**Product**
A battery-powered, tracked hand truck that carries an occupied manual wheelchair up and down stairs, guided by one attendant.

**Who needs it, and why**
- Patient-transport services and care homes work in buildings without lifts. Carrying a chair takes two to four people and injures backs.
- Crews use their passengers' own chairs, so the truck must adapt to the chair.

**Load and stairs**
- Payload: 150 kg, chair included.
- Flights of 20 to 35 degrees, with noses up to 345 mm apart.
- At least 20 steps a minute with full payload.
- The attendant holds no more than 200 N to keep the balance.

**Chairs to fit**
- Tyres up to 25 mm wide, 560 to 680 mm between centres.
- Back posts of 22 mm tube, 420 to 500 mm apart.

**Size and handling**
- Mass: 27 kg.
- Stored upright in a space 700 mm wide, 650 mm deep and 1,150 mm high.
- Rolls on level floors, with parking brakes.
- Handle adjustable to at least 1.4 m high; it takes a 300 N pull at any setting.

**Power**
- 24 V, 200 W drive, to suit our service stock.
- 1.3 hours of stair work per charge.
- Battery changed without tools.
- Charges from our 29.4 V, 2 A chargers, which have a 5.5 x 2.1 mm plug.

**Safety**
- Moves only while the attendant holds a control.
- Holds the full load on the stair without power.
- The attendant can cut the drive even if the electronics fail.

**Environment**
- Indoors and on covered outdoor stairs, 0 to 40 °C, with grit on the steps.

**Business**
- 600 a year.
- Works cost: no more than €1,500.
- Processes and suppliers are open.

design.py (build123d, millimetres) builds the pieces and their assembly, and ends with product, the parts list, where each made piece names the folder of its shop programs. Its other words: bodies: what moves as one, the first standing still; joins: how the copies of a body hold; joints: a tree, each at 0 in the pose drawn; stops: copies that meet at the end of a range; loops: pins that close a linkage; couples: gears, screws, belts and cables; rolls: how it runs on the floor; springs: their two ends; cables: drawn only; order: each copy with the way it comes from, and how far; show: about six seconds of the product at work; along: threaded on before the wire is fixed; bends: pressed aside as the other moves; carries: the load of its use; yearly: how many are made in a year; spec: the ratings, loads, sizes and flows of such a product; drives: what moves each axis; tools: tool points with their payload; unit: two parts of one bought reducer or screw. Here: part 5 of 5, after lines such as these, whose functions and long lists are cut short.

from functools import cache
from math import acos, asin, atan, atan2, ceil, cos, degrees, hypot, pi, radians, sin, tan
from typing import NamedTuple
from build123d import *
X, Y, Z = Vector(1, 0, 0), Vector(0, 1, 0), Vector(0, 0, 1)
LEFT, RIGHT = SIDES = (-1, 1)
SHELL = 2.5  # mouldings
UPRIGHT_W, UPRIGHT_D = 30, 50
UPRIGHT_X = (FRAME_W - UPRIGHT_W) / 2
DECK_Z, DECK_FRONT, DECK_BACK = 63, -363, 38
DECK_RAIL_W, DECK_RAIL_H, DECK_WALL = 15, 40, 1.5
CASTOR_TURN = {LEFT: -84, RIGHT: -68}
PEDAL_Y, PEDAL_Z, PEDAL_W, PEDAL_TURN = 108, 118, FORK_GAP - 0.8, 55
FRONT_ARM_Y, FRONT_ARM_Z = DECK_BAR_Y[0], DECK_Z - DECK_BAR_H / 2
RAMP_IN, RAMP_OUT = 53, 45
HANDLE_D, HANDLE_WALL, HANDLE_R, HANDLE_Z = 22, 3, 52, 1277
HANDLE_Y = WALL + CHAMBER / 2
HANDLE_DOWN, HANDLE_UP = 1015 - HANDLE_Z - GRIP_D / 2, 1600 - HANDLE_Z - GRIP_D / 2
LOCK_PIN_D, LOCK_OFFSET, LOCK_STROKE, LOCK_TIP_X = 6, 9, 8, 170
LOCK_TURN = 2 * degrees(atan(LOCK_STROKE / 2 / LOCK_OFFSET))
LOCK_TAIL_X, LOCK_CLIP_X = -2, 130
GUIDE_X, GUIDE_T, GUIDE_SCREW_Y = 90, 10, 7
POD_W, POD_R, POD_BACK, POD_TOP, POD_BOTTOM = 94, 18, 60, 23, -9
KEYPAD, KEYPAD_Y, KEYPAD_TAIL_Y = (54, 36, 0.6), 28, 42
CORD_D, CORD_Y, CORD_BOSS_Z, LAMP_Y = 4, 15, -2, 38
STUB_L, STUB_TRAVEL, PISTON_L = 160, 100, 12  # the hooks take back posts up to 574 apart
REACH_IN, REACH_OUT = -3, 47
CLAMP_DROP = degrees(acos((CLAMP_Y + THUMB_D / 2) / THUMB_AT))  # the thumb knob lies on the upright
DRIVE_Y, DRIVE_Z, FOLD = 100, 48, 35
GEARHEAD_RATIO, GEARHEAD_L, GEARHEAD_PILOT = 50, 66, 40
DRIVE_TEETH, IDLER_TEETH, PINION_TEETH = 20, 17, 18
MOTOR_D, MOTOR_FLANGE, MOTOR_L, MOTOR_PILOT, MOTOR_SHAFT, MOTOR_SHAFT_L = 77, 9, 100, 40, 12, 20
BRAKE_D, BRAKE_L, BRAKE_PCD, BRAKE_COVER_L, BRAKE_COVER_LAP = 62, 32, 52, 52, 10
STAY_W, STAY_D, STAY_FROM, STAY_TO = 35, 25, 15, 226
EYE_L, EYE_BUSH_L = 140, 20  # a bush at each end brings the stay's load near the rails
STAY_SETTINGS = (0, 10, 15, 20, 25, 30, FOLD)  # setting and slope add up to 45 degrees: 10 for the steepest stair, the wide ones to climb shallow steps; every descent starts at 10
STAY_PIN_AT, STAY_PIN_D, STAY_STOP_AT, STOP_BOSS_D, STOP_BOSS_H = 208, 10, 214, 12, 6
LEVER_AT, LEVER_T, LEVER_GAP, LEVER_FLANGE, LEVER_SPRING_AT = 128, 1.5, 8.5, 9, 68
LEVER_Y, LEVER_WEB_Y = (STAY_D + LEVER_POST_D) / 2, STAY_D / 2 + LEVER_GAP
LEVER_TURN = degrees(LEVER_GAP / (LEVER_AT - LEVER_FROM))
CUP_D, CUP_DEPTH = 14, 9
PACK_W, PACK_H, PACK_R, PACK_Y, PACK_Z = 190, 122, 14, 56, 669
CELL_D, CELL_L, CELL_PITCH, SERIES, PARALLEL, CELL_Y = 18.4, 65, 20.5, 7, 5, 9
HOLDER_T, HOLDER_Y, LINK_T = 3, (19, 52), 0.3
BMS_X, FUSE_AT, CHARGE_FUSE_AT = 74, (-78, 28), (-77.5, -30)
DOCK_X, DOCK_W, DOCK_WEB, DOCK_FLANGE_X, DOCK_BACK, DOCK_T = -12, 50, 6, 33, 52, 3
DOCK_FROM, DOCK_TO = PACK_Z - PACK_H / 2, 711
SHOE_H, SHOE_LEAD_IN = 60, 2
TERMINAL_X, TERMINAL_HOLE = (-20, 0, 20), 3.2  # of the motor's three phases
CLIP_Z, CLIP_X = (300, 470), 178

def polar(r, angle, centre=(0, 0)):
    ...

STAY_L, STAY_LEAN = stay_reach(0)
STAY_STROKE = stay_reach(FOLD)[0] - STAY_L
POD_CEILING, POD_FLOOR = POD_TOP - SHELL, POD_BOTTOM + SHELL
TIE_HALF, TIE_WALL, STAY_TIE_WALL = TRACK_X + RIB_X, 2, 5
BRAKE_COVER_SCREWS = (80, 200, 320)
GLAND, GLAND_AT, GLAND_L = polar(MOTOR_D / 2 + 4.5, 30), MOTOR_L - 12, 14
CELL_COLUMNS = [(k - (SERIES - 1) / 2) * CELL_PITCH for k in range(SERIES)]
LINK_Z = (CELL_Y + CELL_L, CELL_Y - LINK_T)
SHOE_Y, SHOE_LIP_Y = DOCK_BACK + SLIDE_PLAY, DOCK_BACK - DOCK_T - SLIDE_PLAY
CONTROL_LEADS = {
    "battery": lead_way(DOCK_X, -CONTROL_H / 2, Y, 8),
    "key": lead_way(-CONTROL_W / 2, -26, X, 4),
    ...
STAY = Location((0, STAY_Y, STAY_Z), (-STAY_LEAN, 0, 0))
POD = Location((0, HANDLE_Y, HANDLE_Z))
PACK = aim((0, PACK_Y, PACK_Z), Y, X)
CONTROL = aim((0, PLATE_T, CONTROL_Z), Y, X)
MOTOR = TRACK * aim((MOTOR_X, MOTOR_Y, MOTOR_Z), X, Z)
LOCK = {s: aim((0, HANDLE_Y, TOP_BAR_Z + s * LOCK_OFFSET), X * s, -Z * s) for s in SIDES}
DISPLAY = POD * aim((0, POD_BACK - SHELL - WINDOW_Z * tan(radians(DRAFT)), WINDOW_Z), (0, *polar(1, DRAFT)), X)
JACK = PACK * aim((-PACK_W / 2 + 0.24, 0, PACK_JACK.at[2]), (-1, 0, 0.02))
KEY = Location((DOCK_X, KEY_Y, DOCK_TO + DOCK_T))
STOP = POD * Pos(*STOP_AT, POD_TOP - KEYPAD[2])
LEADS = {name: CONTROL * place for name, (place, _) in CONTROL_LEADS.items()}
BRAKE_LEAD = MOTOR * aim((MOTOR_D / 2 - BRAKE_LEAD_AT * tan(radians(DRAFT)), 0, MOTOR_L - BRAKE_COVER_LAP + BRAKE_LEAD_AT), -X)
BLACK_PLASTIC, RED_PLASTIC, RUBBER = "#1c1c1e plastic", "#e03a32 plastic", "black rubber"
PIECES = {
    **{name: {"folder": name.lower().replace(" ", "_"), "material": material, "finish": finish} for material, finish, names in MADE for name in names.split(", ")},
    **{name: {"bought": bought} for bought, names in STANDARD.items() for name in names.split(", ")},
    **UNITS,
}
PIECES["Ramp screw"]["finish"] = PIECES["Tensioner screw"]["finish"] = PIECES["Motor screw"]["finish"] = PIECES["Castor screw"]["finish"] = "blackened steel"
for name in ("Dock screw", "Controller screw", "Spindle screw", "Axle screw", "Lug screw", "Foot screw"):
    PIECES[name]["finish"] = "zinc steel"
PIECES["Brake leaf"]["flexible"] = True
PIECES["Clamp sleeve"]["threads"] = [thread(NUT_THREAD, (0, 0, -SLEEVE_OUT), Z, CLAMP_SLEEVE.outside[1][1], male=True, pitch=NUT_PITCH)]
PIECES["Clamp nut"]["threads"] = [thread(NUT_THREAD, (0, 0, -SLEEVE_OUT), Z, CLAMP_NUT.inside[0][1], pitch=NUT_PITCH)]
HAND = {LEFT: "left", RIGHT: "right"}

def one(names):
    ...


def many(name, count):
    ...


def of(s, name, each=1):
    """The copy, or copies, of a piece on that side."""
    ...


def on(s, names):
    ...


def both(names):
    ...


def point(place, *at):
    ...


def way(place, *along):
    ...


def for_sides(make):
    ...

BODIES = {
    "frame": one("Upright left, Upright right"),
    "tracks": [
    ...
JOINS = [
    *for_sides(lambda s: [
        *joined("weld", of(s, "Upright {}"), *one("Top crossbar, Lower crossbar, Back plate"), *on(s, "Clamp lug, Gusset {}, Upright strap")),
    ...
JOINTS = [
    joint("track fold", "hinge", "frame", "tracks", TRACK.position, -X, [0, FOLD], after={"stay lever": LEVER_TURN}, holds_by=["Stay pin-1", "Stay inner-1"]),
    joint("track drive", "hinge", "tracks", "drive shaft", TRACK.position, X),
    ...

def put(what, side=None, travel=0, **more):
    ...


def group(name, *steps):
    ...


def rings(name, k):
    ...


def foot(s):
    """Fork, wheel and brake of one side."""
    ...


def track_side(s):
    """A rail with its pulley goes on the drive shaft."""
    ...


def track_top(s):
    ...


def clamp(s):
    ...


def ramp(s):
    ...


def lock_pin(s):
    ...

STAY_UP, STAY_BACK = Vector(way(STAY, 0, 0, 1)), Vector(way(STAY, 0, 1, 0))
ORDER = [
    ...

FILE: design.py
    group("motor", put(one("Motor stator, Motor rotor")), put(both("Motor key"), Z, 5), put(one("Brake magnet, Brake disc"), X, 18), put(many("Brake screw", 3), X, 42),
          put("@brake cover", X, 50), put("Brake grommet-1", Z, 8), *(put(f"Brake cover screw-{k + 1}", way(MOTOR, *polar(1, turn), 0), 10) for k, turn in enumerate(BRAKE_COVER_SCREWS))),
    group("stay inner", put("Stay inner-1"), put("Stay eye-1", STAY_UP, 10), *(put(of(s, "Eye bush"), X * s, EYE_BUSH_L + 2) for s in SIDES), put(both("Eye peg"), STAY_UP, 6)),
    group(
        "track unit",
        put("Gear case-1"),
        put(rings("Shaft", 4), -X, 32),
        put(["Gear pin-1", *both("Case dowel")], -X, 36),
        put("@gearhead", X, 40),
        *(put(what, -X, 32) for what in ("Pinion-1", "Gear shim-3", "Thrust washer-2", "@idler gear", "Thrust washer-1")),
        put("@gear shaft", -X, 325),
        put("@gear cover", -X, 60),
        put([*many("Case bolt", 4), "Case screw-1"], -X, 62),
        put("@motor", X, 24),
        put(many("Motor screw", 4), X, 22),
        *track_side(LEFT),
        put(both("Gearbox screw"), X, 18),
        put(one("Track tie, Stay tie"), X, 40),
        put("@stay inner", X, TIE_HALF + EYE_L / 2 + 5),
        *track_side(RIGHT),
        *for_sides(track_top),
    ),
    *foot(LEFT),
    put("@track unit", path=[[12, 0, 0], [0, 150, 0]]),
    *foot(RIGHT),
    group("stay bar", put("Stay bar-1"), put("Stay lug-1", STAY_UP, 6), put("Stay bush-1", -X, 18), put("Stay bush-2", X, 18)),
    group("stay outer", put("Stay outer-1"), put(one("Lever post, Pin boss"), STAY_BACK, 5), put("Stop boss-1", -STAY_BACK, 5),
          put("@stay bar", -STAY_UP, 25), *(put(f"{name}-{k}", out, 10) for k, out in ((1, -STAY_BACK), (2, X)) for name in ("Lug lock washer", "Lug screw")),
          put("Lever spring-1", STAY_BACK, 5)),
    put("@stay outer", -STAY_UP, 198),
    put("Stay stop-1", path=[list(STAY_BACK * -13), [EYE_L / 2 + 15, 0, 0], [0, 100, 0]]),
    put(both("Stay shim"), -Y, 50),
    put("Stay axle-1", X, 385),
    *for_sides(lambda s: [put(of(s, "Axle washer"), X * s, 5), put(of(s, "Axle screw"), X * s, 18)]),
    group("stay lever", put("Stay lever-1"), put("Spring cup-1", STAY_BACK, 5), put("Stay pin-1", -STAY_BACK, 16), put("Pin clip-1", STAY_UP, 20)),
    put("@stay lever", STAY_BACK, 26),
    put("Lever screw-1", X, 48),
    put("Lever nut-1", -X, 8),

    group("platform", put("Platform rail-1"), put(both("Platform bar"), X, 5), put("Castor bar-1", X, 5), put("Platform rail-2", X, 5),
          *(put(of(s, "Rail sleeve"), X * s, DECK_RAIL_W + 2) for s in SIDES), put(both("Rivet nut"), -Z, 14),
          put(many("Rail cap", 4)[::2], -Y, 12), put(many("Rail cap", 4)[1::2], Y, 12),
          *for_sides(lambda s: [put(on(s, "Castor plate, Castor fork, Castor wheel"), -Z, 10)]), put(many("Castor screw", 8), path=[[0, 0, -7], [0, -40, 0]])),
    put("@platform", -Y, 95),
    *for_sides(lambda s: [put(of(s, "Platform shim"), Y, 32), put(of(s, "Platform bolt"), X * s, 37), put(of(s, "Platform nut"), -X * s, 16), put(of(s, "Wing screw"), -Z, 18)]),

    group("pod top", put("Pod top-1"), put(many("Pod insert", 4), -Z, 16), put("Display-1", path=[[0, -2, 0], [0, 0, -20]]), put(both("Display screw"), way(DISPLAY, 0, 0, 1), 8),
          put("Keypad-1", Z, 5), put(one("Stop switch, Stop button"), Z, 22), put("Stop switch nut-1", -Z, 22), put("Pod board-1", -Z, 16), put(many("Pod board screw", 4), -Z, 20)),
    group("pod bottom", put("Pod bottom-1"), put("Lamp-1", Z, 14)),
    group("handle", put("Handle-1"), *(put(of(s, "Grip"), along="Handle-1") for s in SIDES), put(both("Collar"), -Z, 445), put(both("Handle plug"), -Z, 25), put(both("Plug pin"), Y, 24)),
    put("@handle", Z, 452),
    put(both("Handle stop"), Y, 27),
    put(both("Collar peg"), -X, 6),
    put("@pod bottom", -Z, 25),
    put("Cable tie-1", Z, 15),  # the cord is led in, tied and plugged in
    put("@pod top", Z, 15),
    put(both("Pod tube screw, Pod rear screw"), -Z, 38),
    *lock_pin(RIGHT),
    *lock_pin(LEFT),
    put("Lock cam-1", path=[[0, -5, 0], [0, 0, -40]]),
    put("Cam spacer-1", -Z, 30),
    put("Lock spindle-1", Y, 28),
    put("Spindle washer-1", -Y, 5),
    put("Spindle screw-1", -Y, 10),
    put("Lock knob-1", Y, 22),
    put("Knob set screw-1", path=[[10, 0, 0], [0, 0, 40]]),
    put("Lock cover-1", -Z, 8),
    put(both("Lock cover screw"), -Z, 12),
    *for_sides(clamp),

    group("cells", put("Cell holder-1"), put(many("Cell", SERIES * PARALLEL), Y, 14), put([*many("Holder spacer", 4), "Protection board-1", "Pack fuse-1", "Charge fuse-1"], Y, 58), put("Cell holder-2", Y, 22),
          put(["Cell link-1", "Cell link-3", "Cell link-5", "End link-2"], Y, 5), put(["Cell link-2", "Cell link-4", "Cell link-6", "End link-1"], -Y, 5),
          put("Cell insulator-1", Y, 5), put("Cell insulator-2", -Y, 5), put("Cell pad-1", Y, 5)),
    group("battery lid", put("Battery lid-1"), put(many("Battery insert", 4), -Y, 40), put("Charge socket-1", way(JACK, 0, 0, 1), 15), put("Socket nut-1", way(JACK, 0, 0, -1), 12)),
    group("battery", put("Battery tray-1"), put("Battery shoe-1", -Y, 5), put("Battery socket-1", -Y, 10), put(both("Shoe screw, Contact screw"), Y, 35), put("@cells", Y, 22), put("@battery lid", Y, 50),
          put(many("Battery screw", 4), -Y, 64)),
    put("@battery", path=[[0, 0, SHOE_H + 2], [0, 100, 0]]),
    group("key switch", put("Dock cap-1"), put(one("Key switch, Key"), Z, 35), put("Key switch nut-1", -Z, 32), put("Key cam-1", -Z, 5), put("Key cam washer-1", -Z, 5), put("Key cam screw-1", -Z, 10)),
    put("@key switch", Z, 40),
    put(both("Dock cap screw"), Z, 12),
    put("Spare key-1", Z, 30),
    put("Key ring-1", in_place="threaded"),
    put([*both("Large grommet"), *many("Small grommet", 3)], Y, 13),  # each lead is plugged in, and laid in its notch
    put("Cable tie-2", Y, 10),
    put("Controller cover-1", path=[[0, 5, 0], [-280, 0, 0]]),
    put(many("Cover screw", 4), Y, 10),
    *for_sides(ramp),
]


def run(body, place, *points):
    """Points of a cable, each with its heading, given in a piece's own axes."""
    return [[body, point(place, *at), way(place, *along)] for at, along in points]


def cable(d, *runs, finish=RUBBER):
    return {"d": d, "finish": finish, "through": [stop for part in runs for stop in part]}


def coiled(*spine, radius=6.5, pitch=8):
    """Four points a turn, round a line through the spine."""
    line = Spline(*spine)
    quarters = 4 * round(line.length / pitch)
    for k in range(quarters + 1):
        ring = Plane(line @ (k / quarters), x_dir=Y.cross(line % (k / quarters)), z_dir=line % (k / quarters)).location * Rot(0, 0, 90 * k)
        yield from run("frame", ring, ((radius, 0, 0), (0, 1, pitch / (2 * pi * radius))))


def into_controller(name, plug=None):
    """Through its grommet; a thin lead goes on down to its plug, a thick one parts there into its cores."""
    d, inside = CONTROL_LEADS[name][1], SHELL + 1.5
    through = run("frame", LEADS[name], ((0, 0, -4), Z), ((0, 0, inside), Z))
    return through + (run("frame", LEADS[name], ((0, -3 * d, inside + 3 * d), -Y)) + run("frame", CONTROL, (plug, -Z)) if plug else [])


def core(name, beside, *points):
    """One core of a thick lead, from the end of its sheath."""
    return run("frame", LEADS[name], ((*beside, SHELL + 1.5), Z)) + run("frame", CONTROL, *points)


def backward(points):
    return [[body, at, [-v for v in along]] for body, at, along in points[::-1]]


def down_the_upright(x):
    return run("frame", FLOOR, *(((x, UPRIGHT_D + 7.5, z), -Z) for z in (CLIP_Z[1] + 8, CLIP_Z[1] - 8, CLIP_Z[0] + 8, CLIP_Z[0] - 8)))


def balance_lead(k):
    """From the pack's plus (0) or a link between groups, along the bottom of the pack, to the protection board."""
    x, z, lane, up = CELL_COLUMNS[k] - CELL_PITCH / 2 * (k > 0), LINK_Z[1 - k % 2] + LINK_T / 2, 26 + 3.5 * k, 1 - 2 * (k % 2)
    return run("battery", PACK, ((x, 46.2, z + up / 2), Y), ((x, 56.5, z + 10 * up), Z * up), ((x, 56.5, lane - 6 * up), Z * up), ((x + 8, 55, lane), X),
               ((78, 55, lane), X), ((85, 47, lane), -Y), ((BMS_X + 1, 35, lane), (-1, -1, 0)))


FLOOR = Location()
PLUG_FACE = SHOE_Y - PACK_Y
PACK_LEAD_Z = 5  # between the tray's floor and the insulator
# Supply: 24 V from the cells, through the pack's 30 A fuse and protection board, the blade contacts and the main relay, to the bridge: 10.5 A rated, 16 A peak.
# Charge: 29.4 V 2 A from the socket, on 0.75 mm2 leads of its own: plus through the 5 A charge fuse to the end link, minus to the protection board's charge terminal.
# The key switch feeds the 12 V rail (gate drivers, 0.3 A) and from it the 5 V rail (processor, Hall sensors, pod, 0.15 A).
# Motor: three phases of 2.5 mm2, five Hall wires and the thermistor's wire in one cable, from the bridge; a hot motor finishes its flight and starts no other.
# Brake: 24 V 0.5 A, between two transistors. The upper conducts only while a drive key is held and the relay is called; the lower is the processor's.
# Either alone sets the brake. The processor reads the coil back at each start and stop, and won't drive again if one has failed.
# Stop button: on the pod, by the coiled cord, in series with the relay's coil and the brake.
# The button, the key switch or a torn cord cuts the bridge and drops the brake, whatever the processor does.
# Keys, lamp and gauge: on the pod board, by the same cord. The keys are hold-to-run.
# Tilt: a chip on the controller's board reads the frame, and one in the brake's cover the tracks, by four more cores of the brake's cable.
# Without both readings the processor won't drive. It won't climb with the frame too upright, nor start down from a landing at any setting but 10.
CABLES = [
    cable(CORD_D, run("handle", POD, ((0, CORD_Y + 2, 7), -Z), ((0, CORD_Y, -14), -Z), ((-7, CORD_Y - 1, -48), (-0.3, -0.1, -1))),
          coiled((-20, 24, 1207), (-39, 33, 1050), (-56, 40, 906), (-67, 41, 817), (-90, 40, 712), (-100, 34, 660)),
          run("frame", FLOOR, ((-112, 42, 595), -Z)), into_controller("pod", (-67, -11, 13))),
    cable(8, run("frame", FLOOR, ((DOCK_X, LEADS["battery"].position.Y, DOCK_FROM), -Z)), into_controller("battery")),
    *(cable(3, core("battery", (s * 1.6, 0), ((x, -26.5, 31), -Z), ((x, -26.5, 20), -Z)), finish=finish) for s, x, finish in zip(SIDES, (-12.8, -20), (RED_PLASTIC, RUBBER))),
    cable(4, run("frame", KEY, ((-7, -4, -12), (-1, -0.4, -0.9)), ((-19, -10, -32), -Z), ((-19, -10, -50), -Z), ((-13, -4.5, -100), -Z), ((-13, -4.5, -105), -Z)),
          run("frame", FLOOR, ((-38, 20, 597), -X), ((-84, 42, 600), -X), ((-97, 45, 588), -Z)), into_controller("key", (-40, -29.5, 14))),
    cable(8, backward(into_controller("motor")), run("frame", FLOOR, ((130, 52, 535), (1, 0.3, -1))), down_the_upright(CLIP_X - 15),
          run("frame", FLOOR, ((152, 58, 232), (-0.3, 0, -1)), ((112, 58, 196), -X), ((20, 58, 196), -X)),
          run("tracks", MOTOR, ((62, 15, 28), -X), ((*polar(44.5, 28), 52), Z), ((*GLAND, GLAND_AT - GLAND_L), Z))),
    cable(4, backward(into_controller("brake", (67, 20, 13))), run("frame", FLOOR, ((126, 60, 532), (1, 0.1, 0)), ((156, 58, 516), (1, 0, -1))), down_the_upright(CLIP_X - 9),
          run("frame", FLOOR, ((160, 58, 230), (-0.3, 0, -1)), ((116, 60, 188), -X), ((62, 67, 198), -X)),
          run("tracks", MOTOR, ((73, 5, 81), -X), ((59, 2, 98), Z)), run("tracks", BRAKE_LEAD, ((0, 0, -5), Z), ((0, 0, (MOTOR_D - BRAKE_D) / 2), Z))),
    cable(1.5, run("tracks", MOTOR, ((32.3, 0, 118), Z), ((33, 0, 131), Z), ((22, 0, 136.6), -X), ((7, 0, 137.2), -X))),
    *(cable(3, core("motor", polar(2, 90 + 6 * x), ((x + 22, -4 + x / 5, 38), -X), ((x, 0, 13), -Z))) for x in TERMINAL_X),
    cable(2, core("motor", (0, -2.5), ((67, -12, 28), -Z), ((67, -12.5, 14), -Z)), finish="white plastic"),
    cable(1.5, run("handle", STOP, ((0, 0, -20), -Z)), run("handle", POD, ((27, 21, -3.5), (-1, -0.5, 0)), ((15, 16.2, 6), Z)), finish=RED_PLASTIC),
    cable(0.3, run("handle", POD, ((0, KEYPAD_TAIL_Y, POD_TOP - KEYPAD[2]), -Z), ((0, 47, 13), -Z), ((0, 42, 10), -Y)), finish="white plastic"),
    cable(1.5, run("handle", POD, ((15, 49.3, 4), -Y), ((15, 40, 8), (0, -0.4, 1)))),
    *(cable(0.8, run("handle", POD, ((s * 1.25, LAMP_Y, POD_FLOOR + 7), Z), ((s * 1.25, LAMP_Y - 5, 9), Z)), finish=finish) for s, finish in zip(SIDES, (RUBBER, RED_PLASTIC))),
    cable(3, run("battery", PACK, ((CELL_COLUMNS[0] - 5, -8, 10.3), -X), ((FUSE_AT[0], -6, 21), (0, 0.3, 1)), ((FUSE_AT[0], FUSE_AT[1] - 12, 37), Y)), finish=RED_PLASTIC),
    cable(3, run("battery", PACK, ((FUSE_AT[0], FUSE_AT[1] - 12, 28), -Y), ((FUSE_AT[0], 7, 18), -Z), ((-65, 3, PACK_LEAD_Z), (1, -0.3, 0)), ((DOCK_X - 11, -15, PACK_LEAD_Z), X),
                 ((DOCK_X, -6, PACK_LEAD_Z), Y), ((DOCK_X, 0.4, PLUG_FACE), -Z)), finish=RED_PLASTIC),
    cable(3, run("battery", PACK, ((CELL_COLUMNS[-1] + 5, 0, 72.7), X), ((BMS_X + 5, 0, 60), -Z), ((BMS_X + 5, 0, 48), -Z))),
    cable(3, run("battery", PACK, ((BMS_X + 5, 5, 26), -Z), ((BMS_X - 7, 8, PACK_LEAD_Z), -X), ((DOCK_X + 10, 17.5, PACK_LEAD_Z), -X), ((DOCK_X, 9.5, PACK_LEAD_Z), -Y), ((DOCK_X, 3.6, PLUG_FACE), -Z))),
    cable(2, run("battery", PACK, ((-82, 0, 36), X), ((CHARGE_FUSE_AT[0], -7, 36), -Y), ((CHARGE_FUSE_AT[0], CHARGE_FUSE_AT[1] + 10, 37), -Y)), finish=RED_PLASTIC),
    cable(2, run("battery", PACK, ((CHARGE_FUSE_AT[0], CHARGE_FUSE_AT[1] + 10, 30), Y), ((-82, -9.5, 21), (0, 0.2, -1)), ((-76, -13, 11), (1, -0.5, -0.2)), ((CELL_COLUMNS[0] - 5, -14, 10), (1, 0, -0.3))), finish=RED_PLASTIC),
    cable(2, run("battery", PACK, ((-84, -3.2, 36), -Y), ((-85.5, -46, 36), -Y), ((-77, -55, 36), X), ((77, -55, 36), X), ((85.5, -46, 36), Y), ((BMS_X + 5, -22, 36), (-0.3, 1, 0)))),
    *(cable(1, balance_lead(k), finish="white plastic") for k in range(SERIES)),
]

product = {
    "name": "Tracked wheelchair stair climber",
    "yearly": 600,
    "pieces": PIECES,
    "bodies": BODIES,
    "joins": JOINS,
    "joints": JOINTS,
    "stops": [
        {"joint": "track fold", "at": 0, "between": ["Stay inner-1", "Stay lug-1"]},
        {"joint": "track fold", "at": FOLD, "between": ["Stay inner-1", "Stay stop-1"]},
        {"joint": "stay lever", "at": 0, "between": ["Stay lever-1", "Pin boss-1"]},
        {"joint": "stay lever", "at": LEVER_TURN, "between": ["Stay lever-1", "Stay outer-1"]},
        {"joint": "handle", "at": HANDLE_DOWN, "between": ["Grip-1", "Collar-1"]},
        {"joint": "handle", "at": HANDLE_UP, "between": ["Handle plug-1", "Handle stop-1"]},
        *({"joint": "lock knob", "at": end, "between": ["Lock cam-1", "Top crossbar-1"]} for end in (0, LOCK_TURN)),
        {"joint": "battery", "at": 0, "between": ["Battery tray-1", "Dock foot-1"]},
        {"joint": "stay slide", "at": STAY_STROKE, "between": ["Stay inner-1", "Stay stop-1"]},
        *for_sides(lambda s: [
            {"joint": f"{HAND[s]} hook", "at": REACH_IN, "between": on(s, "Clamp hook, Clamp arm")},
            {"joint": f"{HAND[s]} hook", "at": REACH_OUT, "between": on(s, "Star knob, Clamp arm")},
            *({"joint": f"{HAND[s]} ramp", "at": end, "between": on(s, "Rear arm, Ramp knob")} for end in (-RAMP_IN, RAMP_OUT)),
            {"joint": f"{HAND[s]} pedal", "at": PEDAL_TURN, "between": on(s, "Brake pedal, Pedal stop")},
        ]),
    ],
    "loops": [
        {"between": ["stay inner", "tracks"], "at": point(STAY, 0, 0, STAY_L), "axis": list(X)},
        {"between": ["stay lever", "stay pin"], "type": "slot", "at": point(STAY, 0, LEVER_WEB_Y + LEVER_T / 2, STAY_PIN_AT), "axis": list(X), "along": list(STAY_UP)},
        *({"between": ["lock knob", f"{HAND[s]} pin"], "type": "slot", "at": point(LOCK[s], 0, -5, LOCK_STROKE / 2), "axis": list(Y), "along": [LOCK_STROKE / 2, 0, LOCK_OFFSET]} for s in SIDES),
    ],
    "couples": [
        {"follows": "idler gear", "drive": "track drive", "ratio": -DRIVE_TEETH / IDLER_TEETH, "between": ["Idler gear-1", "Drive gear-1"]},
        {"follows": "pinion", "drive": "idler gear", "ratio": -IDLER_TEETH / PINION_TEETH, "between": ["Pinion-1", "Idler gear-1"]},
        {"follows": "rotor", "drive": "pinion", "ratio": GEARHEAD_RATIO, "between": ["Gearhead input-1", "Gearhead output-1"], "unit": True},
        *({"follows": f"{HAND[s]} idler", "drive": "track drive", "between": on(s, "Idler, Drive pulley"), "belt": of(s, "Belt")} for s in SIDES),
    ],
    "bends": [on(s, "Brake leaf, Brake pedal") for s in SIDES],
    "springs": [
        {"copy": "Lever spring-1", "from": ["stay", point(STAY, 0, STAY_D / 2, LEVER_SPRING_AT)], "to": ["stay lever", point(STAY, 0, LEVER_WEB_Y + CUP_DEPTH, LEVER_SPRING_AT)]},
        *({"copy": of(s, "Lock spring"), "from": ["frame", point(LOCK[s], 0, 0, GUIDE_X + GUIDE_T)], "to": [f"{HAND[s]} pin", point(LOCK[s], 0, 0, LOCK_CLIP_X)]} for s in SIDES),
    ],
    # Rated: 0.64 N m x 55.6 x 0.9. With 150 kg a 35 degree stair asks 26 N m for the lift and 4 to 7 for the strips; the brake holds 56.
    "drives": [{"joint": "track drive", "by": ["Motor stator-1", "Motor rotor-1"], "rated": 32, "peak": 48, "speed": 432, "brake": True}],
    "tools": [{"on": "Platform bar-1", "at": [0, FRONT_ARM_Y, DECK_Z], "payload_kg": 150}],
    "carries": [{"on": both("Ramp floor"), "newtons": 1470}],
    "rolls": {"along": list(Y), "wheels": [[f"{HAND[s]} wheel", of(s, "Rear wheel")] for s in SIDES]},
    "cables": CABLES,
    "order": ORDER,
    # Empty, it tips backward at 10 degrees with the tracks folded, 8 at their first setting and 2.5 fully open: load the wheelchair first.
    # With 150 kg and the setting that suits the slope the attendant holds 120 to 160 N, and 75 more for each 5 degrees that the tracks are set too wide.
    "show": [
        {"move": {"left ramp": RAMP_OUT, "right ramp": RAMP_OUT, "left clamp.slide": STUB_TRAVEL, "right clamp.slide": STUB_TRAVEL, "lock knob": LOCK_TURN, "stay lever": LEVER_TURN}, "seconds": 0.8},
        {"move": {"handle": HANDLE_UP, "track fold": STAY_SETTINGS[1], "left clamp.turn": CLAMP_DROP, "right clamp.turn": -CLAMP_DROP, "left hook": REACH_OUT, "right hook": REACH_OUT}, "seconds": 1.6},
        {"move": {"lock knob": 0, "stay lever": 0, **{f"{HAND[s]} castor": -CASTOR_TURN[s] for s in SIDES}}, "seconds": 0.5},
        {"move": {"track drive": -1260, "roll": 300}, "seconds": 3, "steady": True},
    ],
    "spec": {
        "grams": 27000, "volts": 24, "watts": 200, "run_hours": 1.3,
        "loads": [{"joint": "track drive", "newton_metres": 33}, {"on": "Handle-1", "newtons": 300, "way": list(Y), "at": [UPRIGHT_X - HANDLE_R, HANDLE_Y, HANDLE_Z]}],
    },
}
